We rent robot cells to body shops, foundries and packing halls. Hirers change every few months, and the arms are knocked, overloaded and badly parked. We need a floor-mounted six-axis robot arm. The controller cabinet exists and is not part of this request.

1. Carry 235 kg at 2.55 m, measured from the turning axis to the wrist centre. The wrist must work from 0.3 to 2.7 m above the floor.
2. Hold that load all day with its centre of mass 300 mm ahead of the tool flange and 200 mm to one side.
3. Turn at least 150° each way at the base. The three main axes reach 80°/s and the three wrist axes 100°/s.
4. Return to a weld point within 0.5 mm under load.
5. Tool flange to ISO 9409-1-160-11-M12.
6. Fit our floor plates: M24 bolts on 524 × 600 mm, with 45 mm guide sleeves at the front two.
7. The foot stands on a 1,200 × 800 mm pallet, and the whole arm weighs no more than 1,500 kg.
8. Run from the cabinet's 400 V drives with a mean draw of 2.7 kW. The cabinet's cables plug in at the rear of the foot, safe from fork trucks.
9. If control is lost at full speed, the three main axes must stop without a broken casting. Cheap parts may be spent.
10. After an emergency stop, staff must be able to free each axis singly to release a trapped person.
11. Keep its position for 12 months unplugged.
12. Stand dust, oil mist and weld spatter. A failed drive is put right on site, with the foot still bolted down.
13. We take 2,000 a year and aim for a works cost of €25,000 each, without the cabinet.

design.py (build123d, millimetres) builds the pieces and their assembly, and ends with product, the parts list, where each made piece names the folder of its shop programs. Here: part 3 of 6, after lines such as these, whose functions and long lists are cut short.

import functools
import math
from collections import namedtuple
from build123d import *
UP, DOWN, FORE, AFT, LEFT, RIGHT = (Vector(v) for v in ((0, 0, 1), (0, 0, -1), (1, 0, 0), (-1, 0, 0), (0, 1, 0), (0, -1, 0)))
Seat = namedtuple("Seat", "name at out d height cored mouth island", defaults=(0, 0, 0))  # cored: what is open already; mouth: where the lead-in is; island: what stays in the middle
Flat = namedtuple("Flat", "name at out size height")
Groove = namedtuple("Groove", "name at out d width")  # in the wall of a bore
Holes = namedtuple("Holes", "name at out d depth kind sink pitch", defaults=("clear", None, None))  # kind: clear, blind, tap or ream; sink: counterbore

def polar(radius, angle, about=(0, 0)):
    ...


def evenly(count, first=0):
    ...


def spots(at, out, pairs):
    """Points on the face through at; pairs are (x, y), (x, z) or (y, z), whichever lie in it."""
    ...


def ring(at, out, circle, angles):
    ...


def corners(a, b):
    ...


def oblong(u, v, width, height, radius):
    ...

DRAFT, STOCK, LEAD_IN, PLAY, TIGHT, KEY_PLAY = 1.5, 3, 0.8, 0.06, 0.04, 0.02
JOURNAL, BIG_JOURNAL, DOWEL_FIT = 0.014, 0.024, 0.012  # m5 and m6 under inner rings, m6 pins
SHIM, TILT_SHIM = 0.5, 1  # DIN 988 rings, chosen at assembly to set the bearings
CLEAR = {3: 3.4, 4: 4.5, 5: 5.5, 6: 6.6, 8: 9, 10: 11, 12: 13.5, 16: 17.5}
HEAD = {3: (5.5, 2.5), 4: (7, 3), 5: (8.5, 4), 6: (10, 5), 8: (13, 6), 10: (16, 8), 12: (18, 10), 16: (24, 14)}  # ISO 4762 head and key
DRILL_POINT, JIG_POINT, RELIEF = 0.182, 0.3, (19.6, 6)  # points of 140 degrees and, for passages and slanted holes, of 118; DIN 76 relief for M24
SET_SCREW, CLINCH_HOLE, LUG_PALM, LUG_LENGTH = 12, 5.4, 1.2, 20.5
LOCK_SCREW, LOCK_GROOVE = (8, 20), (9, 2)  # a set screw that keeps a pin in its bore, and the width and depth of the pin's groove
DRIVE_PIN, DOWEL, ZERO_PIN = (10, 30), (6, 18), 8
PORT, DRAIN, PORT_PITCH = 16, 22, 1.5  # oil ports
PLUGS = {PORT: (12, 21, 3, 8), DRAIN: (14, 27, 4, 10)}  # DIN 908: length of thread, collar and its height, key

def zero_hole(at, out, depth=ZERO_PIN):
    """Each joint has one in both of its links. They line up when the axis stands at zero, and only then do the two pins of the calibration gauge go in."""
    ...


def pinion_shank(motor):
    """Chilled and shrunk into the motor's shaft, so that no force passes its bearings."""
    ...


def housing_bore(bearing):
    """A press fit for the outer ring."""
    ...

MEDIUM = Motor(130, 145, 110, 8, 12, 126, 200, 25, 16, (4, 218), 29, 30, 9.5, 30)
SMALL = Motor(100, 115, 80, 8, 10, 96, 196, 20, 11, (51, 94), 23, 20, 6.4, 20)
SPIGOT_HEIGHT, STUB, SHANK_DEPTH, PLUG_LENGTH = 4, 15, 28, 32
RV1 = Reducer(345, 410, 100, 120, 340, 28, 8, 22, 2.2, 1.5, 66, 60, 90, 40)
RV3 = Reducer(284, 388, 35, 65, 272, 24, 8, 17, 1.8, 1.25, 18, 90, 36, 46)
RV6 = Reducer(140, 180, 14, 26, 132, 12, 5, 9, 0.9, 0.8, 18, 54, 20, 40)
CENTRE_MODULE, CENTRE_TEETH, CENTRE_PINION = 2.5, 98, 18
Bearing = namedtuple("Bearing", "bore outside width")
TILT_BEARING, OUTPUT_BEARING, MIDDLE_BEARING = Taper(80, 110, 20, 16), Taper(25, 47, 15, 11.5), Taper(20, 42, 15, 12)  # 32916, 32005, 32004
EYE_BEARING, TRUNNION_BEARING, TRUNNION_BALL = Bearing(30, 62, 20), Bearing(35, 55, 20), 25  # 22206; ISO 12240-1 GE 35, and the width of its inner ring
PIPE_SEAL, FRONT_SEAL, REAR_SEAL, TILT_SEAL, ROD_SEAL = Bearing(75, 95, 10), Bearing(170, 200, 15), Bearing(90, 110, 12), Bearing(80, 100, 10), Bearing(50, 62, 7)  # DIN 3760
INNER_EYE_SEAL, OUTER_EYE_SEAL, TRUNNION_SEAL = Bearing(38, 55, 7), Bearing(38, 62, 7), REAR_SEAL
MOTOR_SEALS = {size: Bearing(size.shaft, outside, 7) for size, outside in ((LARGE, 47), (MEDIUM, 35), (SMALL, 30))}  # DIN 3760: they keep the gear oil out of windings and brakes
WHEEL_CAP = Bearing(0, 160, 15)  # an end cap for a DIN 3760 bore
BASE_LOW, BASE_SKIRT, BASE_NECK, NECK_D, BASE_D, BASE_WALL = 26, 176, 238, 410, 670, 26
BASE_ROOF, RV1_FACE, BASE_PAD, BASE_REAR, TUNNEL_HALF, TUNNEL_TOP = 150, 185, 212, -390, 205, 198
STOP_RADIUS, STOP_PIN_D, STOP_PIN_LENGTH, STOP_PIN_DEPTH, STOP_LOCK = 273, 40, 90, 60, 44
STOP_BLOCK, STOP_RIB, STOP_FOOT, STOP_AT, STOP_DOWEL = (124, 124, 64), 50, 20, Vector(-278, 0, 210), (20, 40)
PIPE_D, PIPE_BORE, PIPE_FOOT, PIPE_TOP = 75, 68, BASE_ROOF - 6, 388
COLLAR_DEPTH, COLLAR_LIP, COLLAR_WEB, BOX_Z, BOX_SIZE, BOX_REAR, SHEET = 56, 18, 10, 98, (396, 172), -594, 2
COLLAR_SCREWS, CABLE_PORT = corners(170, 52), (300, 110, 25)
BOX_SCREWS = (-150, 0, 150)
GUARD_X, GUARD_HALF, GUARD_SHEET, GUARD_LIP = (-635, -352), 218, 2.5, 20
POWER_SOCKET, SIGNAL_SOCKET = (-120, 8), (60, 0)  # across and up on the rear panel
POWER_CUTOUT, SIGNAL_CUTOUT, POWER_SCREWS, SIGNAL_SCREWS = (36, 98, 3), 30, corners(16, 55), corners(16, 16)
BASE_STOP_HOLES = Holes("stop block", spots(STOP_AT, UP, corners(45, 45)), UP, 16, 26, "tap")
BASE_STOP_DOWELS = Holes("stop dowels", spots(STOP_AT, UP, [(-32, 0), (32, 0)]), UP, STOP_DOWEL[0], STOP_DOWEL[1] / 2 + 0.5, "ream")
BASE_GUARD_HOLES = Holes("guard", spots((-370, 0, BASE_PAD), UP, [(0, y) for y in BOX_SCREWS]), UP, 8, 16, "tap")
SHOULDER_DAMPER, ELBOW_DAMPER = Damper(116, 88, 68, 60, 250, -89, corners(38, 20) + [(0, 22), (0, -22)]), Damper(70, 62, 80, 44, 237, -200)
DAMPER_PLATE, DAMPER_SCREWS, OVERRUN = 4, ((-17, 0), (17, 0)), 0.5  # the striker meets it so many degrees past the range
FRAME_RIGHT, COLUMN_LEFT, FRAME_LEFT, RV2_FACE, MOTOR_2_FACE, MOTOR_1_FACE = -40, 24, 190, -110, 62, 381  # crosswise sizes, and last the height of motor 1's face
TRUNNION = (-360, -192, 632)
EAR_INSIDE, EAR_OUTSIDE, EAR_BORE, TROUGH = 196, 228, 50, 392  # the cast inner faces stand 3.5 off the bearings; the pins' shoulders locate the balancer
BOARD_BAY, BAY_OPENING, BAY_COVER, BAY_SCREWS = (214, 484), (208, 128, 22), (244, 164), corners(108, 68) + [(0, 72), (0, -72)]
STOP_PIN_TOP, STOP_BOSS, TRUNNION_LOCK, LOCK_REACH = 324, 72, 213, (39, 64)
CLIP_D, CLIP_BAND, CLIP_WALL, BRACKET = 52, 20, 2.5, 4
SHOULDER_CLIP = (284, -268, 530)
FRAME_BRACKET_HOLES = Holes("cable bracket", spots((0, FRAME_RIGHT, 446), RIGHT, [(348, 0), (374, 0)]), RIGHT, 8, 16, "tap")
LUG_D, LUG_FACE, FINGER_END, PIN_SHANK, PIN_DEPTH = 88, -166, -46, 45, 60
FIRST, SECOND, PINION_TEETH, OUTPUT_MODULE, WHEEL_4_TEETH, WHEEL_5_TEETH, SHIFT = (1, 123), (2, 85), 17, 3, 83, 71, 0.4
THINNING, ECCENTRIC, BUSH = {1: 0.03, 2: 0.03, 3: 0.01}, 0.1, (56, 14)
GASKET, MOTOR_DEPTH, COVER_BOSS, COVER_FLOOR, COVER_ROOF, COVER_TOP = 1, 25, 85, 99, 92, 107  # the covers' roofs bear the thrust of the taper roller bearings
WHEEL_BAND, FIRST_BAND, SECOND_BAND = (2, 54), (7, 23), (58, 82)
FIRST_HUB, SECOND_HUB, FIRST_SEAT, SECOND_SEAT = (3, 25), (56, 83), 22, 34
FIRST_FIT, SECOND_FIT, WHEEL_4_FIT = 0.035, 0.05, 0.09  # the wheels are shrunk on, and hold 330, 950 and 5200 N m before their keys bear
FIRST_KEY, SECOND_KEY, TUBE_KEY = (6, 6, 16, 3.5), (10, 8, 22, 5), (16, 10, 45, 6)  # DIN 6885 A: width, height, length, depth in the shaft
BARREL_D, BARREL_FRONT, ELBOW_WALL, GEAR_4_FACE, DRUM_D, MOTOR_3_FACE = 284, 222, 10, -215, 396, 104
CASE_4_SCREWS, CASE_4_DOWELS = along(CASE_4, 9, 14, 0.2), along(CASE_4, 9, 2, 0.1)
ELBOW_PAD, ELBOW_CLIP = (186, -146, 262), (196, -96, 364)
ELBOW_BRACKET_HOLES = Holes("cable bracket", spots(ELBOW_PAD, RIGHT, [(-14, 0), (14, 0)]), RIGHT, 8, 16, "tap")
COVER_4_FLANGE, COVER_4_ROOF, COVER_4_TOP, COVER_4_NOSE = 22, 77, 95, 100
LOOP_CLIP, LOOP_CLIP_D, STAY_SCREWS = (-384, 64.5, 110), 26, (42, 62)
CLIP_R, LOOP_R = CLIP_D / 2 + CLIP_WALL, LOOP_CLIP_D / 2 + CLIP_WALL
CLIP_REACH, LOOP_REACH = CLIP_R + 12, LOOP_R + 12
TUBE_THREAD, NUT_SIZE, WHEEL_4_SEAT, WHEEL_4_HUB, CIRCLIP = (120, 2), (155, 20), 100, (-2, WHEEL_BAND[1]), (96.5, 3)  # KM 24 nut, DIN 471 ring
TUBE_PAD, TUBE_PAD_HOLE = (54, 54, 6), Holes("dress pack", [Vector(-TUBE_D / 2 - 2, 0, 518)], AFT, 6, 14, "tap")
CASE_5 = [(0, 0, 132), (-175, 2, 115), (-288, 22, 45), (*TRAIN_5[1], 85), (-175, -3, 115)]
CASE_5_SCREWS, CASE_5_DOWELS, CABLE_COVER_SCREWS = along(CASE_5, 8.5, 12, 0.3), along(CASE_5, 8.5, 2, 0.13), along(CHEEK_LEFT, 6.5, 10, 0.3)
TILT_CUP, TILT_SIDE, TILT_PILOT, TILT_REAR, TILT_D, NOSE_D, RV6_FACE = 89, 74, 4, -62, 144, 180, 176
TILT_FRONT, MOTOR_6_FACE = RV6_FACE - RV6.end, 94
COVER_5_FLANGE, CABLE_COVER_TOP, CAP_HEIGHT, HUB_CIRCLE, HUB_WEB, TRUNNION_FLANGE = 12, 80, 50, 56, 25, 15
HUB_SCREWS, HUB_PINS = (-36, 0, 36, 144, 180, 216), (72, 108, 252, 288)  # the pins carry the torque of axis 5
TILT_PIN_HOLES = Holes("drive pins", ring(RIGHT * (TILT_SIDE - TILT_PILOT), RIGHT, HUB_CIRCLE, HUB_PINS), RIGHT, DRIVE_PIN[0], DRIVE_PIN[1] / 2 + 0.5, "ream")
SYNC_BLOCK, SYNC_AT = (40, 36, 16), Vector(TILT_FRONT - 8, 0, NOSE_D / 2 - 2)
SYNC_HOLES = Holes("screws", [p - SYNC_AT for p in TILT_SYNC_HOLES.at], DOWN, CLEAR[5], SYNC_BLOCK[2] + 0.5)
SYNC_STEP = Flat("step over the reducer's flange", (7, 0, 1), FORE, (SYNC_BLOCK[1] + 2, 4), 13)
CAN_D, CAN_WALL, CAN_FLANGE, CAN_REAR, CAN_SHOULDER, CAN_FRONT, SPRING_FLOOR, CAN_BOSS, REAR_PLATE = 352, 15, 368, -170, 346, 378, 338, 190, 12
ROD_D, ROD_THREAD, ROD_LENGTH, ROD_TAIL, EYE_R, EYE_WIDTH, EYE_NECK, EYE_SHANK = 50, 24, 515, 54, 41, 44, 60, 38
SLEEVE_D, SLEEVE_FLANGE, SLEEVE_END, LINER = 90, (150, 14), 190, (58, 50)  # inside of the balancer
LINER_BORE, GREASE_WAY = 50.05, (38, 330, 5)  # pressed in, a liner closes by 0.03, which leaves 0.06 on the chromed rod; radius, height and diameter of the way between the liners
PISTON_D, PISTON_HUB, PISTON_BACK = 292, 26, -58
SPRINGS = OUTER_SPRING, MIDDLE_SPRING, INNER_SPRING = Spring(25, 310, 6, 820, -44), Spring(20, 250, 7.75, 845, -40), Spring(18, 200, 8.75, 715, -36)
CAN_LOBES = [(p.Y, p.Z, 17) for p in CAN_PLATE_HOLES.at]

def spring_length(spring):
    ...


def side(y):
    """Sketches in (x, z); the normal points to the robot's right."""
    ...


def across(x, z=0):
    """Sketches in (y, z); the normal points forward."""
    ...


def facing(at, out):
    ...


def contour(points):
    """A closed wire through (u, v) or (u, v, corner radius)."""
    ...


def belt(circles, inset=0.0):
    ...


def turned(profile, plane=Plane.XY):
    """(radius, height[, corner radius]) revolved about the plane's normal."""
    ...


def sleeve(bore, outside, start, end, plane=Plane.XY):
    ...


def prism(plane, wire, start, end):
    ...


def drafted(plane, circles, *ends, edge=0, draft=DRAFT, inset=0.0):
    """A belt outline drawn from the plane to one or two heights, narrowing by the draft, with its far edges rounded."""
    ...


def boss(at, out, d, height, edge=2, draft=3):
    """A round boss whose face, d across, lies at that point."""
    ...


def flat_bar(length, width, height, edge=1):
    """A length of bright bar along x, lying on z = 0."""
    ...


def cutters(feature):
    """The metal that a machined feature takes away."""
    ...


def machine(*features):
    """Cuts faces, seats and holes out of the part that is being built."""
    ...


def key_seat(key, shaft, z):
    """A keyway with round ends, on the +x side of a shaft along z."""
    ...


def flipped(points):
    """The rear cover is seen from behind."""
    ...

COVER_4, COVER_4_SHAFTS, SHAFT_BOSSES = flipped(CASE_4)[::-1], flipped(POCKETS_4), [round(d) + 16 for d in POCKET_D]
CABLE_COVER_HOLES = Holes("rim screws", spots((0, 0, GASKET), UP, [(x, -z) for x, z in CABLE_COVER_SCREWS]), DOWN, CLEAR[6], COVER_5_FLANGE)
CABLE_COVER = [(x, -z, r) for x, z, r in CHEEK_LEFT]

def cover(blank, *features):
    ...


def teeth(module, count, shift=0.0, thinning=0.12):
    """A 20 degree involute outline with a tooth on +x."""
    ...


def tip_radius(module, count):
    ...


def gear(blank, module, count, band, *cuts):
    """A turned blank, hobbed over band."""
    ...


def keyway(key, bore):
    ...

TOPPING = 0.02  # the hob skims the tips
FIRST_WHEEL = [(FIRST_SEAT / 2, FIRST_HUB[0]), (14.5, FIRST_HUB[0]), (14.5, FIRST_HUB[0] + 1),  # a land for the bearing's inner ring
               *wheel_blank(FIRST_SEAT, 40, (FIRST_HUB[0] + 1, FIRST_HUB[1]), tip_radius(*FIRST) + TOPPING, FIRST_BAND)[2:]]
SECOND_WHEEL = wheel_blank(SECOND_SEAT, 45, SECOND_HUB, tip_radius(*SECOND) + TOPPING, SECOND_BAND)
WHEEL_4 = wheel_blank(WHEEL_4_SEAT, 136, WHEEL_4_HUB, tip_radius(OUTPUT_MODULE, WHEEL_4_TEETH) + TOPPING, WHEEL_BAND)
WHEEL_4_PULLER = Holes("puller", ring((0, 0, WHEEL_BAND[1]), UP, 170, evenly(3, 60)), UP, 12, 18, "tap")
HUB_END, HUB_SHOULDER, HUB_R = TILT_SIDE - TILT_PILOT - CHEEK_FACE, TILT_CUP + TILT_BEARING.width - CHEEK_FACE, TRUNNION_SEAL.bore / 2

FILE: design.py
HUB = [(TILT_BEARING.bore / 2 - 1, HUB_END), ((TILT_BEARING.bore + BIG_JOURNAL) / 2, HUB_END + 2), ((TILT_BEARING.bore + BIG_JOURNAL) / 2, HUB_SHOULDER), (HUB_R, HUB_SHOULDER)]
WHEEL_5_TIP = tip_radius(OUTPUT_MODULE, WHEEL_5_TEETH) + TOPPING
CAP_SEAT = WHEEL_BAND[1] - WHEEL_CAP.width - 1  # the cap shuts the hub's screw holes off from the oil
WHEEL_5_DISH = [(WHEEL_CAP.outside / 2 + LEAD_IN, WHEEL_BAND[1]), (WHEEL_CAP.outside / 2, WHEEL_BAND[1] - 2), (WHEEL_CAP.outside / 2, CAP_SEAT), (76, CAP_SEAT), (74, HUB_WEB)]
WHEEL_5 = [(0, HUB_END), *HUB, (HUB_R, WHEEL_BAND[0]), (WHEEL_5_TIP, WHEEL_BAND[0]), (WHEEL_5_TIP, WHEEL_BAND[1]), *WHEEL_5_DISH, (0, HUB_WEB)]
TRUNNION_HUB = [(16, HUB_END), *HUB[:2], *[(r, z + TILT_SHIM) for r, z in HUB[2:]], (HUB_R, TRUNNION_FLANGE - 2), (HUB_R - 1, TRUNNION_FLANGE), (18, TRUNNION_FLANGE), (16, TRUNNION_FLANGE - 2)]
HUB_HOLES = Holes("hub screws", ring((0, 0, HUB_END), UP, HUB_CIRCLE, HUB_SCREWS), DOWN, CLEAR[10], HUB_WEB - HUB_END + 1)
HUB_PIN_HOLES = TILT_PIN_HOLES._replace(at=ring((0, 0, HUB_END), UP, HUB_CIRCLE, HUB_PINS), out=DOWN)
# Wheel and tilt body are screwed together, their pin holes are reamed in one pass through these ways, and they stay a pair
HUB_REAMER_WAYS = Holes("ways for the reamer", ring((0, 0, HUB_WEB), UP, HUB_CIRCLE, HUB_PINS), UP, CLEAR[10], HUB_WEB - HUB_END - HUB_PIN_HOLES.depth)
TRUNNION_ZERO = zero_hole((0, -HUB_R + 10, TRUNNION_FLANGE), UP)
SLEEVE_GRIP, RING_SEAT = (74, 92), (SMALL.plug - 1.5 * TIGHT) / 2
PLUG_SLEEVE = [(RING_SEAT + 0.5, 1), (15, 1), (15, SLEEVE_GRIP[1] - 0.5), (14.5, SLEEVE_GRIP[1]), (13.5, SLEEVE_GRIP[1]), (11, SLEEVE_GRIP[1] - 4), (11, 12.3), (RING_SEAT, 12.3), (RING_SEAT, 1.5)]


def stepped(*steps):
    """Half section of a solid shaft: the first height, then (diameter, up to) for each step; both ends have a lead-in."""
    points = [p for (_, start), (d, end) in zip(((0, steps[0]), *steps[1:]), steps[1:]) for p in ((d / 2, start), (d / 2, end))]
    (r0, z0), (r1, z1) = points[0], points[-1]
    return [(0, z0), (r0 - LEAD_IN, z0), (r0, z0 + LEAD_IN), *points[1:-1], (r1, z1 - LEAD_IN), (r1 - LEAD_IN, z1), (0, z1)]


OUTPUT_BAND, MIDDLE_BAND, MOTOR_BAND, MOTOR_NECK = (1, SECOND_HUB[0]), (56, 83), (5, 25), 15
OUTPUT_PINION = stepped(-13, (OUTPUT_BEARING.bore + JOURNAL, 0), (32, OUTPUT_BAND[0]), (2 * (tip_radius(OUTPUT_MODULE, PINION_TEETH) + TOPPING), OUTPUT_BAND[1]),
                        (SECOND_SEAT + SECOND_FIT, COVER_FLOOR - OUTPUT_BEARING.width), (OUTPUT_BEARING.bore + JOURNAL, COVER_FLOOR - 2))
MIDDLE_PINION = stepped(-11, (MIDDLE_BEARING.bore + JOURNAL, FIRST_HUB[0] + 0.5), (FIRST_SEAT + FIRST_FIT, FIRST_HUB[1]), (30, MIDDLE_BAND[0]), (2 * (tip_radius(SECOND[0], PINION_TEETH) + TOPPING), MIDDLE_BAND[1]),
                        (26, COVER_FLOOR - MIDDLE_BEARING.width), (MIDDLE_BEARING.bore + JOURNAL, COVER_FLOOR - 1))
MOTOR_PINION = stepped(STUB - MOTOR_DEPTH - SHANK_DEPTH + 1, (pinion_shank(MEDIUM), STUB - MOTOR_DEPTH), (17.6, MOTOR_BAND[0] - 9), (MOTOR_NECK, MOTOR_BAND[0]),
                       (2 * (tip_radius(FIRST[0], PINION_TEETH) + TOPPING), MOTOR_BAND[1]))
BUSH_SECTION = stepped(0, (BUSH[0] + TIGHT, BUSH[1]))
BUSH_BORE = Seat("bearing seat", Vector(ECCENTRIC, 0, -0.5), UP, housing_bore(OUTPUT_BEARING), BUSH[1] + 0.5, 40, BUSH[1] + 0.5)
BUSH_MARK = Holes("mark on the thick side", [Vector(-(BUSH[0] + OUTPUT_BEARING.outside) / 4, 0, BUSH[1])], UP, 1.5, 1)


def make_first_wheel():
    return gear(FIRST_WHEEL, *FIRST, FIRST_BAND, keyway(FIRST_KEY, FIRST_SEAT))


def make_second_wheel():
    return gear(SECOND_WHEEL, *SECOND, SECOND_BAND, keyway(SECOND_KEY, SECOND_SEAT))


def make_axis_4_wheel():
    return gear(WHEEL_4, OUTPUT_MODULE, WHEEL_4_TEETH, WHEEL_BAND, keyway(TUBE_KEY, WHEEL_4_SEAT), *cutters(WHEEL_4_PULLER))


def make_axis_5_wheel():
    return gear(WHEEL_5, OUTPUT_MODULE, WHEEL_5_TEETH, WHEEL_BAND, *cutters(HUB_HOLES), *cutters(HUB_PIN_HOLES), *cutters(HUB_REAMER_WAYS))


def make_output_pinion():
    return gear(OUTPUT_PINION, OUTPUT_MODULE, PINION_TEETH, OUTPUT_BAND, key_seat(SECOND_KEY, SECOND_SEAT, sum(SECOND_HUB) / 2))


def make_middle_pinion():
    return gear(MIDDLE_PINION, SECOND[0], PINION_TEETH, MIDDLE_BAND, key_seat(FIRST_KEY, FIRST_SEAT, sum(FIRST_HUB) / 2))


def make_motor_pinion():
    return gear(MOTOR_PINION, FIRST[0], PINION_TEETH, MOTOR_BAND)


def drilled_round(profile, *features):
    with BuildPart() as piece:
        add(turned(profile))
        machine(*features)
    return piece.part


def make_wrist_trunnion():
    return drilled_round(TRUNNION_HUB, HUB_HOLES, TRUNNION_ZERO)


def make_plug_sleeve():
    """Pressed onto the locking ring of motor 6's plug, it brings a knurled grip out through the trunnion, so that the plug goes on and off by hand."""
    return turned(PLUG_SLEEVE)


def make_sync_block():
    """The mark that the tool disc's zero is sighted against."""
    with BuildPart() as block:
        add(flat_bar(*SYNC_BLOCK))
        machine(SYNC_STEP, SYNC_HOLES)
    return block.part


def make_eccentric_bush():
    """The play is measured on slip-fit setting bushes; both bushes of a shaft are then pressed in with their marks at that angle."""
    return drilled_round(BUSH_SECTION, BUSH_BORE, BUSH_MARK)


# ================================================================ balancer
SPRING_STEPS = [(s.outer / 2 - s.wire - 1, z) for s, above in zip(SPRINGS[::-1], (-24, INNER_SPRING.seat, MIDDLE_SPRING.seat)) for z in (above, s.seat)]
PISTON = [(ROD_THREAD / 2 + 0.05, 0), (40, 0), (46, SPRING_STEPS[0][1]), *SPRING_STEPS, (PISTON_D / 2 - 1, OUTER_SPRING.seat), (PISTON_D / 2, OUTER_SPRING.seat - 1),
          (PISTON_D / 2, PISTON_BACK + 1), (PISTON_D / 2 - 1, PISTON_BACK), (30, PISTON_BACK), (28, -PISTON_HUB), (ROD_THREAD / 2 + 0.05, -PISTON_HUB)]
ROD = stepped(-ROD_TAIL, (ROD_THREAD, 0), (ROD_D - PLAY, ROD_LENGTH))
ROD_HOLE = Holes("eye", [Vector(0, 0, ROD_LENGTH)], UP, ROD_THREAD, EYE_SHANK + 6, "tap")
SLEEVE_FRONT = CAN_FRONT + SLEEVE_FLANGE[1]
LINER_AT = (SLEEVE_END, SLEEVE_FRONT - ROD_SEAL.width - LINER[1])
SLEEVE_OUTSIDE = [(36, SLEEVE_END), (42, 312), ((SLEEVE_D - PLAY) / 2, 318), ((SLEEVE_D - PLAY) / 2, CAN_FRONT), (SLEEVE_FLANGE[0] / 2, CAN_FRONT), (SLEEVE_FLANGE[0] / 2, SLEEVE_FRONT - 3), (SLEEVE_FLANGE[0] / 2 - 3, SLEEVE_FRONT)]
SLEEVE_AHEAD = [(ROD_SEAL.outside / 2, SLEEVE_FRONT), (ROD_SEAL.outside / 2, SLEEVE_FRONT - ROD_SEAL.width), (LINER[0] / 2, SLEEVE_FRONT - ROD_SEAL.width), (LINER[0] / 2, LINER_AT[1]), (26.5, LINER_AT[1])]
SLEEVE_BEHIND = [(LINER[0] / 2 + LEAD_IN, SLEEVE_END), (LINER[0] / 2, SLEEVE_END + LEAD_IN), (LINER[0] / 2, SLEEVE_END + LINER[1]), (26.5, SLEEVE_END + LINER[1])]
SLEEVE_HOLES = Holes("flange screws", ring((0, 0, SLEEVE_FRONT), UP, 124, evenly(6, 30)), UP, CLEAR[10], 15)
SLEEVE_NIPPLE_HOLE = Holes("grease nipple", [Vector(-GREASE_WAY[0], 0, SLEEVE_FRONT)], UP, 6, 8, "tap")  # it fills the room between the liners
SLEEVE_WAYS = [Holes("grease way", SLEEVE_NIPPLE_HOLE.at, UP, GREASE_WAY[2], SLEEVE_FRONT - GREASE_WAY[1] + 3, "blind"),
               Holes("cross way", [Vector(-SLEEVE_D / 2, 0, GREASE_WAY[1])], AFT, GREASE_WAY[2] - 1, (SLEEVE_D - ROD_D) / 2)]
EYE_TAIL = [(ROD_THREAD / 2 - 2, -EYE_NECK - EYE_SHANK), (ROD_THREAD / 2, 2 - EYE_NECK - EYE_SHANK), (ROD_THREAD / 2, -EYE_NECK), (21.5, -EYE_NECK), (21.5, -math.sqrt(EYE_R ** 2 - 21.5 ** 2))]
EYE_FLATS = [Seat("flat", out * EYE_WIDTH / 2, out, 2 * EYE_R - 4, EYE_R - EYE_WIDTH / 2) for out in (RIGHT, LEFT)]
EYE_RIM = (EYE_WIDTH - EYE_BEARING.width) / 2
EYE_BORE = [Seat("bearing seat", LEFT * EYE_BEARING.width / 2, RIGHT, housing_bore(EYE_BEARING), EYE_WIDTH - EYE_RIM, 0, EYE_WIDTH - EYE_RIM),
            Seat("seal seat", LEFT * (EYE_BEARING.width / 2 - 0.5), LEFT, INNER_EYE_SEAL.outside, EYE_RIM + 0.5, 0, EYE_RIM + 0.5)]
EYE_CIRCLIP, EYE_GROOVE_WIDTH = (65, 2), 2.15  # DIN 472 62 x 2: the ears give unequally under the pull, which pushes the bearing away from its shoulder
EYE_GROOVE = Groove("circlip groove", RIGHT * EYE_BEARING.width / 2, RIGHT, EYE_CIRCLIP[0], EYE_GROOVE_WIDTH)
NIPPLE_WAY = spots((0, 0, 0), LEFT, [polar(1, -35)])[0]
EYE_NIPPLE_HOLE = Holes("grease nipple", [NIPPLE_WAY * EYE_R], NIPPLE_WAY, 6, 13, "tap")  # it feeds the groove of the bearing's outer ring
PIN_SHOULDER = LUG_FACE - TRUNNION[1] - EYE_BEARING.width / 2
PIN_END = PIN_SHOULDER + EYE_BEARING.width
# One screw through cap and pin clamps the bearing, and draws the pin's collar against the arm.
ROD_PIN_SECTION = stepped(-PIN_DEPTH, (PIN_SHANK + 1.5 * TIGHT, 0), (52, 3), (INNER_EYE_SEAL.bore, PIN_SHOULDER), (EYE_BEARING.bore + JOURNAL, PIN_END - 0.5))
PIN_FILLET = 3  # at the collar, where the balancer's pull bends the pin to and fro
PIN_HOLE = Holes("cap screw", [Vector(0, 0, PIN_END - 0.5)], UP, CLEAR[12], PIN_END + PIN_DEPTH)
EYE_CAP = [(CLEAR[12] / 2, 0), (OUTER_EYE_SEAL.bore / 2 - 1, 0), (OUTER_EYE_SEAL.bore / 2, 2), (OUTER_EYE_SEAL.bore / 2, 14), (34, 14), (34, 17), (32, 19), (10, 19), (10, 6), (CLEAR[12] / 2, 6)]
TRUNNION_MIDDLE = CAN_BOSS - TRUNNION_BEARING.width / 2
TRUNNION_PIN = stepped(TRUNNION_MIDDLE - TRUNNION_BALL / 2 + 0.5, (TRUNNION_BEARING.bore + JOURNAL, TRUNNION_MIDDLE + TRUNNION_BALL / 2), (EAR_BORE + TIGHT, EAR_OUTSIDE), (100, EAR_OUTSIDE + 7))
REAR_PLATE_HOLES = Holes("rim screws", ring((0, 0, REAR_PLATE), UP, 352, evenly(8, 22.5)), UP, 12, REAR_PLATE + 1)
# Two long screws in the rear plate hold the piston while the eye is pinned; a puller draws the trunnion pins; a set screw locks the eye
JACK_HOLES = Holes("jacking screws", ring((0, 0, REAR_PLATE), UP, 260, evenly(2)), UP, 12, REAR_PLATE + 4, "tap")
PULLER_HOLE = Holes("puller", [Vector(0, 0, TRUNNION_PIN[-1][1])], UP, 12, 20, "tap")
ROD_LOCK_HOLE = Holes("set screw", [Vector(0, ROD_D / 2, ROD_LENGTH - 12)], LEFT, 6, 15, "tap")


def make_piston():
    return turned(PISTON)


def make_piston_rod():
    return drilled_round(ROD, ROD_HOLE, ROD_LOCK_HOLE)


def make_guide_sleeve():
    return drilled_round(SLEEVE_OUTSIDE + SLEEVE_AHEAD + SLEEVE_BEHIND[::-1], SLEEVE_HOLES, SLEEVE_NIPPLE_HOLE, *SLEEVE_WAYS)


def make_liner():
    a, r = LINER_BORE / 2, (LINER[0] + TIGHT) / 2
    return turned([(a, 0), (r, 0), (r, LINER[1] - 1.5), (r - 0.5, LINER[1]), (a + 0.5, LINER[1]), (a, LINER[1] - 0.5)])


def make_rod_eye():
    with BuildPart() as eye:
        Sphere(EYE_R)
        add(turned([(0, EYE_TAIL[0][1]), *EYE_TAIL[:-1], (EYE_TAIL[-1][0], 0), (0, 0)]))
        add(sleeve(RELIEF[0], 30, -EYE_NECK - RELIEF[1], -EYE_NECK), mode=Mode.SUBTRACT)
        machine(*EYE_FLATS, *EYE_BORE, EYE_GROOVE, EYE_NIPPLE_HOLE)
    return eye.part


def make_rod_pin():
    with BuildPart() as pin:
        add(turned(ROD_PIN_SECTION))
        fillet(pin.edges().filter_by(GeomType.CIRCLE).filter_by(lambda e: math.isclose(2 * e.radius, INNER_EYE_SEAL.bore)).sort_by(Axis.Z)[0], PIN_FILLET)
        machine(PIN_HOLE)
    return pin.part


def make_eye_cap():
    return turned(EYE_CAP)


def lock_groove(d, z):
    return Seat("groove for the lock screw", Vector(0, 0, z - LOCK_GROOVE[0] / 2), UP, d + 2, LOCK_GROOVE[0] - 0.5, island=d - 2 * LOCK_GROOVE[1])


def make_trunnion_pin():
    return drilled_round(TRUNNION_PIN, PULLER_HOLE, lock_groove(EAR_BORE, TRUNNION_LOCK))


def make_rear_plate():
    with BuildPart() as plate:
        with BuildSketch():
            add(Face(belt(CAN_LOBES, 1)))
        extrude(amount=REAR_PLATE)
        machine(REAR_PLATE_HOLES, JACK_HOLES)
    return plate.part


def coil(spring):
    """The room that the coils take."""
    return sleeve(spring.outer - 2 * spring.wire, spring.outer, 0, spring_length(spring))


def make_outer_spring():
    return coil(OUTER_SPRING)


def make_middle_spring():
    return coil(MIDDLE_SPRING)


def make_inner_spring():
    return coil(INNER_SPRING)


# ================================================================ stops, pipe and connector box
STOP_PIN = stepped(-STOP_PIN_LENGTH, (STOP_PIN_D - PLAY, STOP_PIN_DEPTH))
STOP_SOLE, STOP_SPOT = Flat("sole", (0, 0, 0), DOWN, (STOP_BLOCK[0] + 4, STOP_BLOCK[1] + 4), 2), (26, 1)
STOP_BLOCK_HOLES = Holes("screws", [p - STOP_AT + UP * STOP_FOOT for p in BASE_STOP_HOLES.at], UP, CLEAR[16], STOP_FOOT + 0.5, "clear", STOP_SPOT)
# One dowel stands in a reamed hole, the other in a slot that points at it; the blow comes across the slot, so both take shear
STOP_BLOCK_DOWEL = BASE_STOP_DOWELS._replace(at=[BASE_STOP_DOWELS.at[0] - STOP_AT], out=DOWN)
STOP_SLOT_AT, STOP_SLOT_LENGTH = BASE_STOP_DOWELS.at[1] - STOP_AT, 24
PIPE = [(PIPE_BORE / 2 + 2, PIPE_FOOT), (40.5, PIPE_FOOT), (40.5, BASE_ROOF), ((PIPE_D + 1.5 * TIGHT) / 2, BASE_ROOF), ((PIPE_D + 1.5 * TIGHT) / 2, RV1_FACE), ((PIPE_D - PLAY) / 2, RV1_FACE + 1),
        ((PIPE_D - PLAY) / 2, PIPE_TOP - 3), (PIPE_D / 2 - 1, PIPE_TOP), (PIPE_BORE / 2 + 1, PIPE_TOP), (PIPE_BORE / 2, PIPE_TOP - 2), (PIPE_BORE / 2, BASE_ROOF - 2)]
PIPE_BUSH = [(28, -18), (30, -22), (PIPE_BORE / 2 - 1, -22), (PIPE_BORE / 2 + TIGHT, -20), (PIPE_BORE / 2 + TIGHT, 0), (PIPE_D / 2, 0), (PIPE_D / 2, 5), (34, 5), (30, 2), (28, -4)]
COLLAR_HOLES = Holes("base screws", spots((0, 0, COLLAR_WEB), UP, COLLAR_SCREWS), UP, CLEAR[8], COLLAR_WEB + 0.5)
# The box hangs on the lip's top, and has 1 of play at each end and 2 below; its screws are reached from above and from the sides.
LIP_PLAY, LIP_LEAD, LIP_SCREW = 1, 2, 9
LIP_AT, LIP_SIZE = Vector(0, -LIP_PLAY, COLLAR_DEPTH), [size - 2 * LIP_PLAY for size in BOX_SIZE]
COLLAR_BOX_HOLES = [Holes("top screws", [LIP_AT + Vector(x, -LIP_SIZE[1] / 2, LIP_SCREW) for x in BOX_SCREWS], RIGHT, 6, 14, "tap"),
                    *[Holes("side screw", [LIP_AT + out * LIP_SIZE[0] / 2 + Vector(0, LIP_PLAY, LIP_SCREW)], out, 6, 14, "tap") for out in (FORE, AFT)]]
BOX_SEAL, BOX_SEAL_SHEET = 2, 3  # foam between the box's rim and the collar: squeezed, and as cut
BOX_DEPTH = BASE_REAR - GASKET - COLLAR_DEPTH - BOX_SEAL - BOX_REAR


def make_stop_pin():
    return drilled_round(STOP_PIN, lock_groove(STOP_PIN_D, STOP_LOCK))


def stop_block_blank():
    length, width, height = STOP_BLOCK
    with BuildPart() as forging:
        add(drafted(Plane.XY.offset(STOP_FOOT / 2), oblong(0, 0, length, width, 12), STOP_FOOT / 2, -STOP_FOOT / 2 - STOP_SOLE.height, edge=1.5, draft=5))
        add(drafted(Plane.XY.offset(STOP_FOOT), oblong(0, 0, length - 14, STOP_RIB, 6), height - STOP_FOOT, edge=3, draft=5))
        fillet(forging.faces().filter_by(Plane.XY).sort_by(Axis.Z)[1].inner_wires()[0].edges(), 4)
    return forging.part

def make_stop_block():
    with BuildPart() as block:
        add(stop_block_blank())
        machine(STOP_SOLE, STOP_BLOCK_HOLES, STOP_BLOCK_DOWEL)
        with BuildSketch(), Locations(STOP_SLOT_AT):
            SlotOverall(STOP_SLOT_LENGTH, STOP_DOWEL[0])
        extrude(amount=STOP_BLOCK_DOWEL.depth, mode=Mode.SUBTRACT)
    return block.part


def make_cable_pipe():
    return turned(PIPE)


def make_pipe_bush():
    """A bell mouth at each end keeps the harness off the steel."""
    return turned(PIPE_BUSH)


def damper(size):
    """It is bonded to its plate; the screws are reached through it."""
    with BuildPart() as block:
        add(drafted(Plane.XY, oblong(0, 0, size.width, size.thick, 6), size.length, edge=3, draft=0.6))
        add([boss((*p, 0), DOWN, d, size.length, 0, 0.6) for points, d in ((DAMPER_SCREWS, 12), (size.cores, 6)) for p in points], mode=Mode.SUBTRACT)
    return block.part


def damper_plate(size):
    with BuildPart() as plate:
        with BuildSketch():
            RectangleRounded(size.width, size.thick, 6)
            with Locations(*DAMPER_SCREWS):
                Circle(CLEAR[6] / 2, mode=Mode.SUBTRACT)
        extrude(amount=DAMPER_PLATE)
    return plate.part


def make_shoulder_damper():
    return damper(SHOULDER_DAMPER)


def make_elbow_damper():
    return damper(ELBOW_DAMPER)


def make_shoulder_damper_plate():
    return damper_plate(SHOULDER_DAMPER)


def make_elbow_damper_plate():
    return damper_plate(ELBOW_DAMPER)


def collar_blank(stock=0):
    with BuildPart() as skin:
        add(drafted(Plane.XY, oblong(0, 0, BOX_SIZE[0] + 18, BOX_SIZE[1] + 18, 12), COLLAR_DEPTH, draft=2))
        add(drafted(Plane(LIP_AT), oblong(0, 0, *LIP_SIZE, 12), COLLAR_LIP, draft=2 * bool(stock), inset=-stock))
        if not stock:
            chamfer(skin.edges().group_by(Axis.Z)[-1], LIP_LEAD)
    with BuildPart() as room:
        add(drafted(Plane.XY.offset(COLLAR_DEPTH + COLLAR_LIP), oblong(0, 0, BOX_SIZE[0] - 20, BOX_SIZE[1] - 20, 10), COLLAR_WEB - COLLAR_DEPTH - COLLAR_LIP, edge=3, draft=2))
        add(drafted(Plane.XY.offset(COLLAR_WEB), oblong(0, 0, *CABLE_PORT), -COLLAR_WEB - stock, draft=2))
    return skin.part, room.part


def make_box_collar():
    return cover(collar_blank(), COLLAR_HOLES, *COLLAR_BOX_HOLES)


# ================================================================ sheet pieces; every bend has one thickness of inside radius
def angle_section(length, height, t):
    """An L with its outer corner at the origin, one leg along +u and one along +v."""
    return contour([(0, 0, 2 * t), (length, 0), (length, t), (t, t, t), (t, height), (0, height)])


def channel_section(half, height, t):
    return contour([(-half, 0, 2 * t), (half, 0, 2 * t), (half, height), (half - t, height), (half - t, t, t), (t - half, t, t), (t - half, height), (-half, height)])


def box_cutouts():
    with BuildSketch() as cutouts:
        with Locations(POWER_SOCKET):
            RectangleRounded(*POWER_CUTOUT)
        with Locations(SIGNAL_SOCKET):
            Circle(SIGNAL_CUTOUT / 2)
    return cutouts.sketch


BOX_SOCKET_HOLES = Holes("sockets", spots((*POWER_SOCKET, 0), UP, POWER_SCREWS) + spots((*SIGNAL_SOCKET, 0), UP, SIGNAL_SCREWS), DOWN, CLINCH_HOLE, SHEET + 1)
BOX_EARTH_HOLE = Holes("earth stud", [Vector(-40, 50, 0)], DOWN, CLEAR[6], SHEET + 1)
BOX_TOP_HOLES = Holes("collar screws", [Vector(x, BOX_SIZE[1] / 2 + SHEET, BOX_DEPTH + BOX_SEAL - LIP_SCREW) for x in BOX_SCREWS], LEFT, 7, SHEET + 1)
BOX_END_HOLE = BOX_TOP_HOLES._replace(at=[Vector(0, BOX_TOP_HOLES.at[0].Z, SHEET)], out=UP)
TYPE_PLATE, TYPE_PLATE_AT = (50, 110, 1), (48, 66)  # on the right end
BOX_END = [(BOX_SIZE[1] / 2, SHEET, SHEET), (BOX_SIZE[1] / 2, BOX_DEPTH), (-BOX_SIZE[1] / 2, BOX_DEPTH), (-BOX_SIZE[1] / 2, SHEET, SHEET)]


def make_box_end():
    """It is welded tight into the connector box."""
    with BuildPart() as plate:
        extrude(Face(contour(BOX_END)), SHEET, dir=UP)
        machine(BOX_END_HOLE)
    return plate.part


def make_type_plate():
    return prism(Plane.XY, belt(oblong(0, 0, *TYPE_PLATE[:2], 3)), 0, TYPE_PLATE[2])


def make_pad_cover():
    """It keeps the forearm's pad for a dress pack clean."""
    with BuildPart() as plate:
        with BuildSketch():
            RectangleRounded(*TUBE_PAD)
            Circle(CLEAR[TUBE_PAD_HOLE.d] / 2, mode=Mode.SUBTRACT)
        extrude(amount=SHEET)
    return plate.part


def make_connector_box():
    wide, high = (v / 2 + SHEET for v in BOX_SIZE)
    with BuildPart() as box:
        add(prism(across(0), channel_section(high, BOX_DEPTH, SHEET), -wide, wide))
        extrude(box_cutouts(), SHEET, mode=Mode.SUBTRACT)
        machine(BOX_SOCKET_HOLES, BOX_EARTH_HOLE, BOX_TOP_HOLES)
    return box.part


GUARD_HOLES = Holes("screws", [Vector(p.X, p.Y, 0) for p in BASE_GUARD_HOLES.at], DOWN, CLEAR[8], GUARD_SHEET + 1)


def make_guard():
    with BuildPart() as guard:
        add(prism(across(0), channel_section(GUARD_HALF, GUARD_LIP, GUARD_SHEET), *GUARD_X))
        machine(GUARD_HOLES)
    return guard.part


# Cable brackets: the foot lies on z = 0 and runs along +x, the bend along y. Foot length, its two screws, width, the upright's outline (y, z), the clip's screw.
Bracket = namedtuple("Bracket", "foot screws width upright clip")
SHOULDER_HEEL = Vector(SHOULDER_CLIP[0] + CLIP_R, FRAME_RIGHT, FRAME_BRACKET_HOLES.at[0].Z)
SHOULDER_BRACKET = Bracket(74, [(p.X - SHOULDER_HEEL.X, 0) for p in FRAME_BRACKET_HOLES.at], (-16, 16), [(16, 166, 20), (96, 214, 10), (96, 284, 8), (56, 284, 20), (-16, 200, 30)],
                           (SHOULDER_CLIP[2] - SHOULDER_HEEL.Z, FRAME_RIGHT - SHOULDER_CLIP[1] + CLIP_REACH))
ELBOW_HEEL = Vector(ELBOW_PAD[0], ELBOW_PAD[1] - BRACKET, ELBOW_CLIP[2] - CLIP_R)
ELBOW_BRACKET = Bracket(120, [(ELBOW_HEEL.Z - p.Z, ELBOW_HEEL.X - p.X) for p in ELBOW_BRACKET_HOLES.at], (-26, 26), [(26, 24), (44, 38, 4), (44, 68, 6), (-26, 68, 6)],
                        (ELBOW_HEEL.X - ELBOW_CLIP[0] + CLIP_REACH, ELBOW_CLIP[1] - ELBOW_HEEL.Y))
STAY_HEEL = Vector(GEAR_4_FACE - COVER_4_TOP, LOOP_CLIP[1] + LOOP_R + BRACKET, LOOP_CLIP[2])
LOOP_STAY = Bracket(52, [(STAY_HEEL.Y - y, 0) for y in STAY_SCREWS], (-9, 9), [(9, 88, 4), (-9, 88, 4)], (0, STAY_HEEL.X - LOOP_CLIP[0] - LOOP_REACH))


def bracket_holes(size, screw):
    return Holes("foot screws", spots((0, 0, 0), UP, size.screws), DOWN, CLEAR[screw], BRACKET + 1), Holes("clip", [Vector(0, *size.clip)], AFT, CLEAR[6], BRACKET + 1)


def bracket(size, screw):
    with BuildPart() as piece:
        add(prism(side(0), angle_section(size.foot, 3 * BRACKET, BRACKET), -size.width[1], -size.width[0]))
        add(prism(across(0), contour([(size.width[0], 3 * BRACKET), (size.width[1], 3 * BRACKET), *size.upright]), 0, BRACKET))
        machine(*bracket_holes(size, screw))
    return piece.part


def make_shoulder_bracket():
    return bracket(SHOULDER_BRACKET, 8)


def make_elbow_bracket():
    return bracket(ELBOW_BRACKET, 8)


def make_loop_stay():
    return bracket(LOOP_STAY, 6)


GASKET_WIDTHS, GASKET_SHEET = (24, 20, 17, 40, 25), 1.2  # the screws squeeze it into the joint's gap
# Spacers lie in the gaskets of the covers that carry bearings, so that the screws clamp through steel.
SHIMS = {"Rear cover spacer": Bearing(8, 14, GASKET), "Gear cover spacer": Bearing(6, 12, GASKET),
         "Output shim": Bearing(37, OUTPUT_BEARING.outside, SHIM), "Middle shim": Bearing(30, MIDDLE_BEARING.outside, SHIM), "Tilt shim": Bearing(TILT_BEARING.bore, 100, TILT_SHIM)}


BOX_JOINT, BOX_JOINT_WIDTH = oblong(0, LIP_AT.Y, LIP_SIZE[0] + 14, LIP_SIZE[1] + 14, 10), 7


def make_box_gasket():
    with BuildPart() as sheet:
        extrude(Face(belt(BOX_JOINT), [belt(BOX_JOINT, BOX_JOINT_WIDTH)]), BOX_SEAL_SHEET, dir=UP)
    return sheet.part


def gasket(case, width, screws, hole, dowels=()):
    with BuildPart() as sheet:
        with BuildSketch():
            add(Face(belt(case), [belt(case, width)]))
            with Locations(*screws):
                Circle(hole / 2, mode=Mode.SUBTRACT)
            if dowels:
                with Locations(*dowels):
                    Circle(CLEAR[DOWEL[0]] / 2, mode=Mode.SUBTRACT)
        extrude(amount=GASKET_SHEET)
    return sheet.part


COLLAR_JOINT = oblong(0, 0, *[size + 2 * GASKET_WIDTHS[3] for size in CABLE_PORT[:2]], CABLE_PORT[2] + GASKET_WIDTHS[3])


def make_collar_gasket():
    return gasket(COLLAR_JOINT, GASKET_WIDTHS[3], COLLAR_SCREWS, CLEAR[8])


def make_rear_gasket():
    return gasket(COVER_4, GASKET_WIDTHS[0], flipped(CASE_4_SCREWS), SHIMS["Rear cover spacer"].outside, flipped(CASE_4_DOWELS))


def make_wrist_gear_gasket():
    return gasket(CASE_5, GASKET_WIDTHS[1], CASE_5_SCREWS, SHIMS["Gear cover spacer"].outside, CASE_5_DOWELS)


def make_wrist_cable_gasket():
    return gasket(CABLE_COVER, GASKET_WIDTHS[2], [(p.X, p.Y) for p in CABLE_COVER_HOLES.at], CLEAR[6])


def make_board_gasket():
    return gasket(BAY_RIM, GASKET_WIDTHS[4], BAY_SCREWS, CLEAR[6])


# ================================================================ boards, in a sealed box let into the frame's left side
BOARD, STANDOFF, PANEL = 1.6, 15, 3
BAY_RIM, TUB, TUB_FLANGE, TUB_DEPTH, TUB_FLOOR = oblong(0, 0, *BAY_COVER, 26), oblong(0, 0, *BAY_OPENING), 6, 90, 8
MEASURING_AT, MEASURING_SIZE, RELEASE_AT, RELEASE_SIZE = (-22, 19), (130, 70), (-22, -36), (130, 36)
BUTTONS, BUTTON_D, BUTTON_TABS, TAB_HOLE = [(20 * k - 50, 3) for k in range(6)], 12, (-2.5, 2.5), 2.5
BUTTON_GUARD, WELL = (*RELEASE_SIZE, 8), (24, 18)  # ISO 10218-1: each button lies 6 deep in a well of its own, where only a fingertip reaches it
BATTERY_AT, BATTERY_LENGTH = (74, 19), 60
MEASURING_PLUGS = {"link": (-52, 0), "battery": (56, 0), "resolvers 1 and 2": (-24, 24), "resolvers 3 to 6": (24, 24)}
RELEASE_PLUG = (0, -12)


def board_screws(size):
    return corners(size[0] / 2 - 6, size[1] / 2 - 6)


STANDOFFS_AT = [p for at, size in ((MEASURING_AT, MEASURING_SIZE), (RELEASE_AT, RELEASE_SIZE)) for p in spots((*at, 0), UP, board_screws(size))]
TUB_HOLES = Holes("rim screws", spots((0, 0, GASKET), UP, BAY_SCREWS), DOWN, CLEAR[6], TUB_FLANGE)
# The plugs pass through a window in the box's floor (the cut-out of a 16 B connector); a split frame then shuts it round the cables.
ENTRY_Y, ENTRY_WINDOW, ENTRY_SIZE, ENTRY_HEIGHT = 20, (86, 36, 4), (120, 58, 4), 17
ENTRY_WAYS = {"link": (-34, 8), "resolver 1": (-19, 6), "resolver 2": (-6, 6), "brakes": (9, 8), "resolvers 3 to 6": (30, 10)}  # place and diameter
ENTRY_HOLES = Holes("entry frame", spots((0, ENTRY_Y, TUB_DEPTH - TUB_FLOOR), UP, corners(51.5, 16)), DOWN, 4, TUB_FLOOR + 2, "tap")
BATTERY_SCREW = (BATTERY_AT[0] - LOOP_REACH, BATTERY_AT[1])


def board_box_blank(stock=0):
    with BuildPart() as skin:
        add(drafted(Plane.XY.offset(GASKET), BAY_RIM, TUB_FLANGE - GASKET, draft=2))
        add(drafted(Plane.XY.offset(TUB_FLANGE), TUB, TUB_DEPTH - TUB_FLANGE, edge=6, draft=2, inset=2))
    with BuildPart() as room:
        add(drafted(Plane.XY.offset(GASKET - stock), TUB, TUB_DEPTH - TUB_FLOOR - GASKET + stock, edge=3, draft=2, inset=7 - stock * math.tan(math.radians(2))))
        add(drafted(Plane.XY.offset(TUB_DEPTH - TUB_FLOOR), oblong(0, ENTRY_Y, *ENTRY_WINDOW), TUB_FLOOR, draft=2))
    return skin.part, room.part


def make_board_box():
    return cover(board_box_blank(), TUB_HOLES, ENTRY_HOLES)


def make_board_cover():
    with BuildPart() as plate:
        with BuildSketch():
            RectangleRounded(*BAY_COVER, BAY_RIM[0][2])
            for points, d in (([*BAY_SCREWS, BATTERY_SCREW], CLEAR[6]), (STANDOFFS_AT, CLEAR[3]), (spots((*RELEASE_AT, 0), UP, BUTTONS), BUTTON_D + 0.2)):
                with Locations(*points):
                    Circle(d / 2, mode=Mode.SUBTRACT)
        extrude(amount=PANEL)
    return plate.part


BUTTON_GUARD_HOLES = Holes("screws", spots((0, 0, BUTTON_GUARD[2]), UP, board_screws(RELEASE_SIZE)), UP, CLEAR[3], BUTTON_GUARD[2] + 0.5)


def make_button_guard():
    with BuildPart() as guard:
        add(flat_bar(*BUTTON_GUARD))
        with BuildSketch():
            with Locations(*[(x, 0) for x, _ in BUTTONS]):
                SlotOverall(*WELL, rotation=90)
        extrude(amount=BUTTON_GUARD[2], mode=Mode.SUBTRACT)
        machine(BUTTON_GUARD_HOLES)
    return guard.part


def board(size, tabs=()):
    with BuildPart() as laminate:
        with BuildSketch():
            Rectangle(*size)
            with Locations(*board_screws(size)):
                Circle(1.6, mode=Mode.SUBTRACT)
            if tabs:
                with Locations(*tabs):
                    Circle(TAB_HOLE / 2, mode=Mode.SUBTRACT)
        extrude(amount=BOARD)
    return laminate.part


def make_measurement_board():
    return board(MEASURING_SIZE)


def make_brake_release_board():
    return board(RELEASE_SIZE, [(x + tab, y) for x, y in BUTTONS for tab in BUTTON_TABS])


# ================================================================ bought servo motors: flange on z = 0, body above, socket toward +x
O_CORD, O_GROOVE = 2.5, (3.3, 2)


def o_bore(spigot):
    return round(spigot) + 4


def o_groove(spigot, start):
    middle = o_bore(spigot) + O_CORD
    return sleeve(middle - O_GROOVE[0], middle + O_GROOVE[0], start, start + O_GROOVE[1])


def scaled(motor, *points):
    """Sizes inside a motor go with its diameter and length."""
    return [(round(r * motor.d, 1), round(z * motor.length, 1)) for r, z in points]


def motor_socket(motor, length):
    add(sleeve(0, motor.plug, -length, 0, across(*motor.socket)))
    add(sleeve(0, motor.plug - 6, -6, 0, across(*motor.socket)), mode=Mode.SUBTRACT)


def motor_seal(motor):
    """The shaft seal lies flush in the spigot, with its lip toward the oil."""
    return facing(UP * (MOTOR_SEALS[motor].width - SPIGOT_HEIGHT), DOWN).location


def make_motor_housing(motor):
    seat, hole, seal = motor.shaft, motor.shaft / 2 + 1, MOTOR_SEALS[motor]
    z = lambda share: round(share * motor.length, 1)
    with BuildPart() as housing:
        with BuildSketch():
            Rectangle(motor.flange, motor.flange)
            Circle(motor.circle / 2 + motor.screw, mode=Mode.INTERSECT)
            with PolarLocations(motor.circle / 2, 4, 45):
                Circle(CLEAR[motor.screw] / 2, mode=Mode.SUBTRACT)
        extrude(amount=motor.plate)
        add([sleeve(0, motor.spigot, -SPIGOT_HEIGHT, 0), sleeve(0, motor.d, motor.plate, z(0.84))])
        if motor.socket[1] < motor.length:
            motor_socket(motor, 8)
        add([turned([(0, -5), (hole, -5), (hole, z(0.02)), (seat, z(0.02)), (seat, z(0.1)), *scaled(motor, (0.45, 0.1), (0.45, 0.6)), (seat, z(0.6)), (seat, z(0.66)), (hole, z(0.66)), (hole, z(0.68)),
                     *scaled(motor, (0.45, 0.68), (0.45, 0.9), (0, 0.9))]), o_groove(motor.spigot, 0)], mode=Mode.SUBTRACT)
        machine(Seat("seal seat", motor_seal(motor).position, DOWN, seal.outside, seal.width, 0, seal.width))
    return housing.part


def make_motor_stator(motor):
    with BuildPart() as stator:
        add(turned(scaled(motor, (0.3, 0.12), (0.42, 0.12), (0.42, 0.18), (0.45, 0.18), (0.45, 0.52), (0.42, 0.52), (0.42, 0.58), (0.3, 0.58), (0.3, 0.52), (0.27, 0.52), (0.27, 0.18), (0.3, 0.18))))
        with Locations((0, 0, 0.35 * motor.length)), PolarLocations(0.27 * motor.d, 12, 15):
            Box(0.05 * motor.d, 0.03 * motor.d, 0.4 * motor.length, mode=Mode.SUBTRACT)
    return stator.part


def make_motor_rotor(motor):
    """Shaft with its magnets, brake disc and resolver rotor; the nose is bored for the pinion."""
    r, z = motor.shaft / 2, lambda share: round(share * motor.length, 1)
    swell = lambda radius, a, b: [(r, z(a)), *scaled(motor, (radius, a), (radius, b)), (r, z(b))]
    return turned([(0, SHANK_DEPTH - STUB), (motor.shank / 2, SHANK_DEPTH - STUB), (motor.shank / 2, -STUB), (r - LEAD_IN, -STUB), (r, 2 - STUB), *swell(0.264, 0.18, 0.52), *swell(0.34, 0.682, 0.698), *swell(0.16, 0.87, 0.94)[:3], (0, z(0.94))])


def make_motor_bearing(motor):
    return sleeve(motor.shaft, 2 * motor.shaft, 0, round(0.06 * motor.length, 1) - 0.1)


def make_motor_brake(motor):
    return turned(scaled(motor, (0.36, 0.68), (0.42, 0.68), (0.42, 0.83), (0.14, 0.83), (0.14, 0.7), (0.36, 0.7)))


def make_motor_resolver(motor):
    return turned(scaled(motor, (0.2, 0.83), (0.27, 0.83), (0.27, 0.95), (0.165, 0.95), (0.165, 0.86), (0.2, 0.86)))


def make_motor_cover(motor):
    points = scaled(motor, (0.5, 0.84), (0.48, 1), (0, 1), (0, 0.98), (0.45, 0.98), (0.46, 0.84))
    with BuildPart() as lid:
        add(turned([points[0], (*points[1], 8), *points[2:]]))
        if motor.socket[1] > motor.length:  # an angled socket
            add(prism(Plane.XY, belt(oblong(motor.socket[0] - 20, 0, 24, 24, 3)), motor.length, motor.socket[1]))
            motor_socket(motor, 34)
    return lid.part


def make_motor_plug(motor):
    r = motor.plug / 2
    return turned([(0, -5), (r - 3, -5), (r - 3, 0), (r, 0), (r, 12), (r - 1.5, 13), (r - 1.5, PLUG_LENGTH - 2), (r - 3, PLUG_LENGTH), (0, PLUG_LENGTH)])


# ================================================================ bought cycloidal reducers: output face on z = 0, input above
def stack(rv):
    """Heights of the first main bearing, the two discs, the second bearing, and the carrier's end."""
    first = rv.thick + 2 + rv.seal
    return [*(first + k * (rv.disc + 1) for k in range(4)), first + 4 * rv.disc + 3]


def crank_radius(rv):
    return rv.module * (rv.sun + rv.planet) / 2


def reduction(rv):
    return 1 + rv.pins * rv.planet / rv.sun


def make_reducer_case(rv, screws, size, dowel):
    z, r, seat, race = stack(rv), rv.body / 2, 0.46 * rv.body, 0.45 * rv.body
    with BuildPart() as case:
        add(turned([(seat, rv.thick + 2), *[(r, rv.thick + 2), (r, rv.start)] * (rv.start > rv.thick + 2), (rv.flange / 2, rv.start), (rv.flange / 2, rv.end), (r, rv.end), (r, z[4]), (seat, z[4])]))
        with BuildSketch(Plane.XY.offset(z[1] - 1)):
            Circle(seat)
            Circle(race, mode=Mode.SUBTRACT)
            with PolarLocations(race, rv.pins):
                Circle(rv.body / 64)
        extrude(amount=z[3] - z[1] + 1)
        if rv is RV1:  # the scalloped neck
            with BuildSketch(Plane.XY.offset(rv.start)):
                Circle(rv.flange / 2 - 8)
                Circle(r, mode=Mode.SUBTRACT)
                with Locations(*screws):
                    Circle(14, mode=Mode.SUBTRACT)
            extrude(amount=BASE_NECK + 4 - RV1_FACE - rv.start)
        if rv is RV3:  # a jacking hole opposite the dowel
            add(sleeve(0, size, rv.start, rv.end, Plane(-Vector(dowel[0]))), mode=Mode.SUBTRACT)
        if rv is RV6:  # the motor flange
            top = RV6_FACE - MOTOR_6_FACE
            add(turned([(seat, z[4]), (r, z[4]), (r, top), ((SMALL.spigot + PLAY) / 2, top), ((SMALL.spigot + PLAY) / 2, top - 5), (13, top - 5), (13, top - 13), (seat, top - 13)]))
            add([sleeve(0, SMALL.screw, -11, 0, Plane(p)) for p in ring((0, 0, top), UP, SMALL.circle, evenly(4, 45))], mode=Mode.SUBTRACT)
        add([o_groove(rv.body, rv.end - O_GROOVE[1]), *[sleeve(0, CLEAR[size], rv.start, rv.end, Plane((*p, 0))) for p in screws],
             sleeve(0, dowel[1], rv.end - dowel[2], rv.end, Plane((*dowel[0], 0)))], mode=Mode.SUBTRACT)
    return case.part


def posts(rv, room):
    return [belt([(*polar(0.26 * rv.body, a + s), 0.062 * rv.body + room) for s in (-13, 13)]) for a in evenly(3, 60)]


def centre_bearing(room):
    return sleeve(0, RV1.bore + 16 + 2 * room, stack(RV1)[3] + 6 - room, stack(RV1)[4] - 6 + room)


def make_reducer_carrier(rv, taps, dowel):
    z, core = stack(rv), 0.78 * rv.body
    with BuildPart() as carrier:
        add([sleeve(0, rv.plate, 0, rv.thick), sleeve(0, core, rv.thick, z[1] - 1), *[prism(Plane.XY, post, z[1] - 1, z[3]) for post in posts(rv, 0)], sleeve(0, core, z[3], z[4])])
        add([sleeve(0, rv.bore, 0 if rv is RV1 else rv.thick, z[4]), *[sleeve(0, 0.09 * rv.body + PLAY, rv.thick + 2, z[4], Plane(p)) for p in ring((0, 0, 0), UP, 2 * crank_radius(rv), evenly(3))],
             *[sleeve(0, d, 0, depth, Plane((*p, 0))) for p, d, depth in (*taps, dowel)]], mode=Mode.SUBTRACT)
        if rv is RV6:  # the oil port, reached through the tool disc: filled with the flange up, drained with it down
            add(sleeve(0, PORT, 0, rv.thick), mode=Mode.SUBTRACT)
        if rv is RV1:  # the centre gear's bearing, and the way by which the lower main bearing drains into the bore
            add([centre_bearing(PLAY), sleeve(0, 8, -core / 2 - 1, 0, across(0, z[0] + 2))], mode=Mode.SUBTRACT)
    return carrier.part


def make_reducer_disc(rv):
    """One lobe fewer than the ring has pins; the disc stands one throw toward +y."""
    race, pin, rim = 0.45 * rv.body, rv.body / 64 + 0.15, []
    for a in evenly(8 * (rv.pins - 1)):
        crank = rv.pins * a + 90
        centre, normal = Vector(polar(race, a)) - Vector(polar(rv.throw, crank)), Vector(polar(race, a)) - Vector(polar(rv.pins * rv.throw, crank))
        rim.append((centre - normal.normalized() * pin, UP.cross(normal)))
    rim.append(rim[0])
    lobes = Wire([Edge.make_spline([p for p, _ in rim[k:k + 9]], [rim[k][1], rim[k + 8][1]]) for k in range(0, len(rim) - 1, 8)])
    eyes = [Wire.make_circle(0.07 * rv.body + PLAY / 2, Plane(p)) for p in ring((0, 0, 0), UP, 2 * crank_radius(rv), evenly(3))]
    with BuildPart() as disc:
        extrude(Face(lobes, [Wire.make_circle(rv.bore / 2 + rv.throw), *eyes, *posts(rv, rv.throw + 0.5)]), rv.disc, dir=UP, clean=False)
    return disc.part


def make_reducer_crank(rv):
    z = stack(rv)
    with BuildPart() as crank:
        add([sleeve(0, 0.09 * rv.body, rv.thick + 2.2, z[4] + 2), *[sleeve(0, 0.14 * rv.body, h, h + rv.disc, Plane((0, way * rv.throw, 0))) for h, way in ((z[1], 1), (z[2], -1))],
             prism(Plane.XY, teeth(rv.module, rv.planet), z[4] + 2, z[4] + 2 + 0.6 * rv.disc)], clean=False)
    return crank.part


def input_gear(module, count, band, motor, motor_face):
    with BuildPart() as pinion:
        add([prism(Plane.XY, teeth(module, count), *band), sleeve(0, module * (count - 3), band[1], motor_face - STUB), sleeve(0, pinion_shank(motor), motor_face - STUB, motor_face - STUB + SHANK_DEPTH - 1)])
    return pinion.part


def make_reducer_input(rv, motor, motor_face):
    return input_gear(rv.module, rv.sun, (stack(rv)[4] + 1, stack(rv)[4] + 3 + 0.6 * rv.disc), motor, motor_face)


CENTRE_BAND = (stack(RV1)[4] + 17, stack(RV1)[4] + 37)


def make_centre_gear():
    z = stack(RV1)
    with BuildPart() as wheel:
        add([sleeve(0, RV1.bore - PLAY, z[3], z[4] + 0.2), centre_bearing(0), prism(Plane.XY, teeth(RV1.module, RV1.sun), z[4] + 0.2, CENTRE_BAND[0]), prism(Plane.XY, teeth(CENTRE_MODULE, CENTRE_TEETH), *CENTRE_BAND)], clean=False)
        add(sleeve(0, PIPE_D + 5, 0, CENTRE_BAND[1]), mode=Mode.SUBTRACT, clean=False)
    return wheel.part


def make_reducer_bearing(rv):
    """An angular-contact main bearing."""
    a, b, w = 0.39 * rv.body, 0.46 * rv.body, rv.disc
    c, d = a + (b - a) * 0.3, b - (b - a) * 0.3
    return turned([(a, 0), (c, 0), (c, 0.2 * w), (d, 0.2 * w), (d, 0), (b, 0), (b, w), (d, w), (d, 0.8 * w), (c, 0.8 * w), (c, w), (a, w)])


def make_reducer_seal(rv):
    return make_lip_seal(Bearing(0.773 * rv.body, 0.92 * rv.body, rv.seal - 1))  # the lip presses on the carrier


# ================================================================ standard parts
def hexagon(flats):
    return contour([polar(flats / math.sqrt(3), a) for a in evenly(6)])


@functools.cache
def make_cap_screw(d, length):
    head, key = HEAD[d]
    with BuildPart() as screw:  # ISO 4762
        add(turned([(0, -length), (d / 2 - 0.1 * d, -length), (d / 2, 0.1 * d - length), (d / 2, 0), (head / 2, 0), (head / 2, 0.9 * d), (head / 2 - 0.1 * d, d), (0, d)]))
        add(prism(Plane.XY, hexagon(key), 0.45 * d, d), mode=Mode.SUBTRACT)
    return screw.part


def make_oil_plug(d=PORT):
    length, collar, height, key = PLUGS[d]
    with BuildPart() as plug:
        add(turned([(0, -length), (d / 2, -length), (d / 2, 0), (collar / 2, 0), (collar / 2, height), (0, height)]))
        add(prism(Plane.XY, hexagon(key), height - 7.5, height), mode=Mode.SUBTRACT)
    return plug.part


def hex_nut(flats, bore, height):
    with BuildPart() as nut:
        add(prism(Plane.XY, hexagon(flats), 0, height))
        Hole(bore / 2)
    return nut.part


def make_lock_nut():
    with BuildPart() as nut:
        add(sleeve(TUBE_THREAD[0], NUT_SIZE[0], 0, NUT_SIZE[1]))
        with PolarLocations(NUT_SIZE[0] / 2, 4):
            Box(10, 12, 3 * NUT_SIZE[1], mode=Mode.SUBTRACT)
    return nut.part
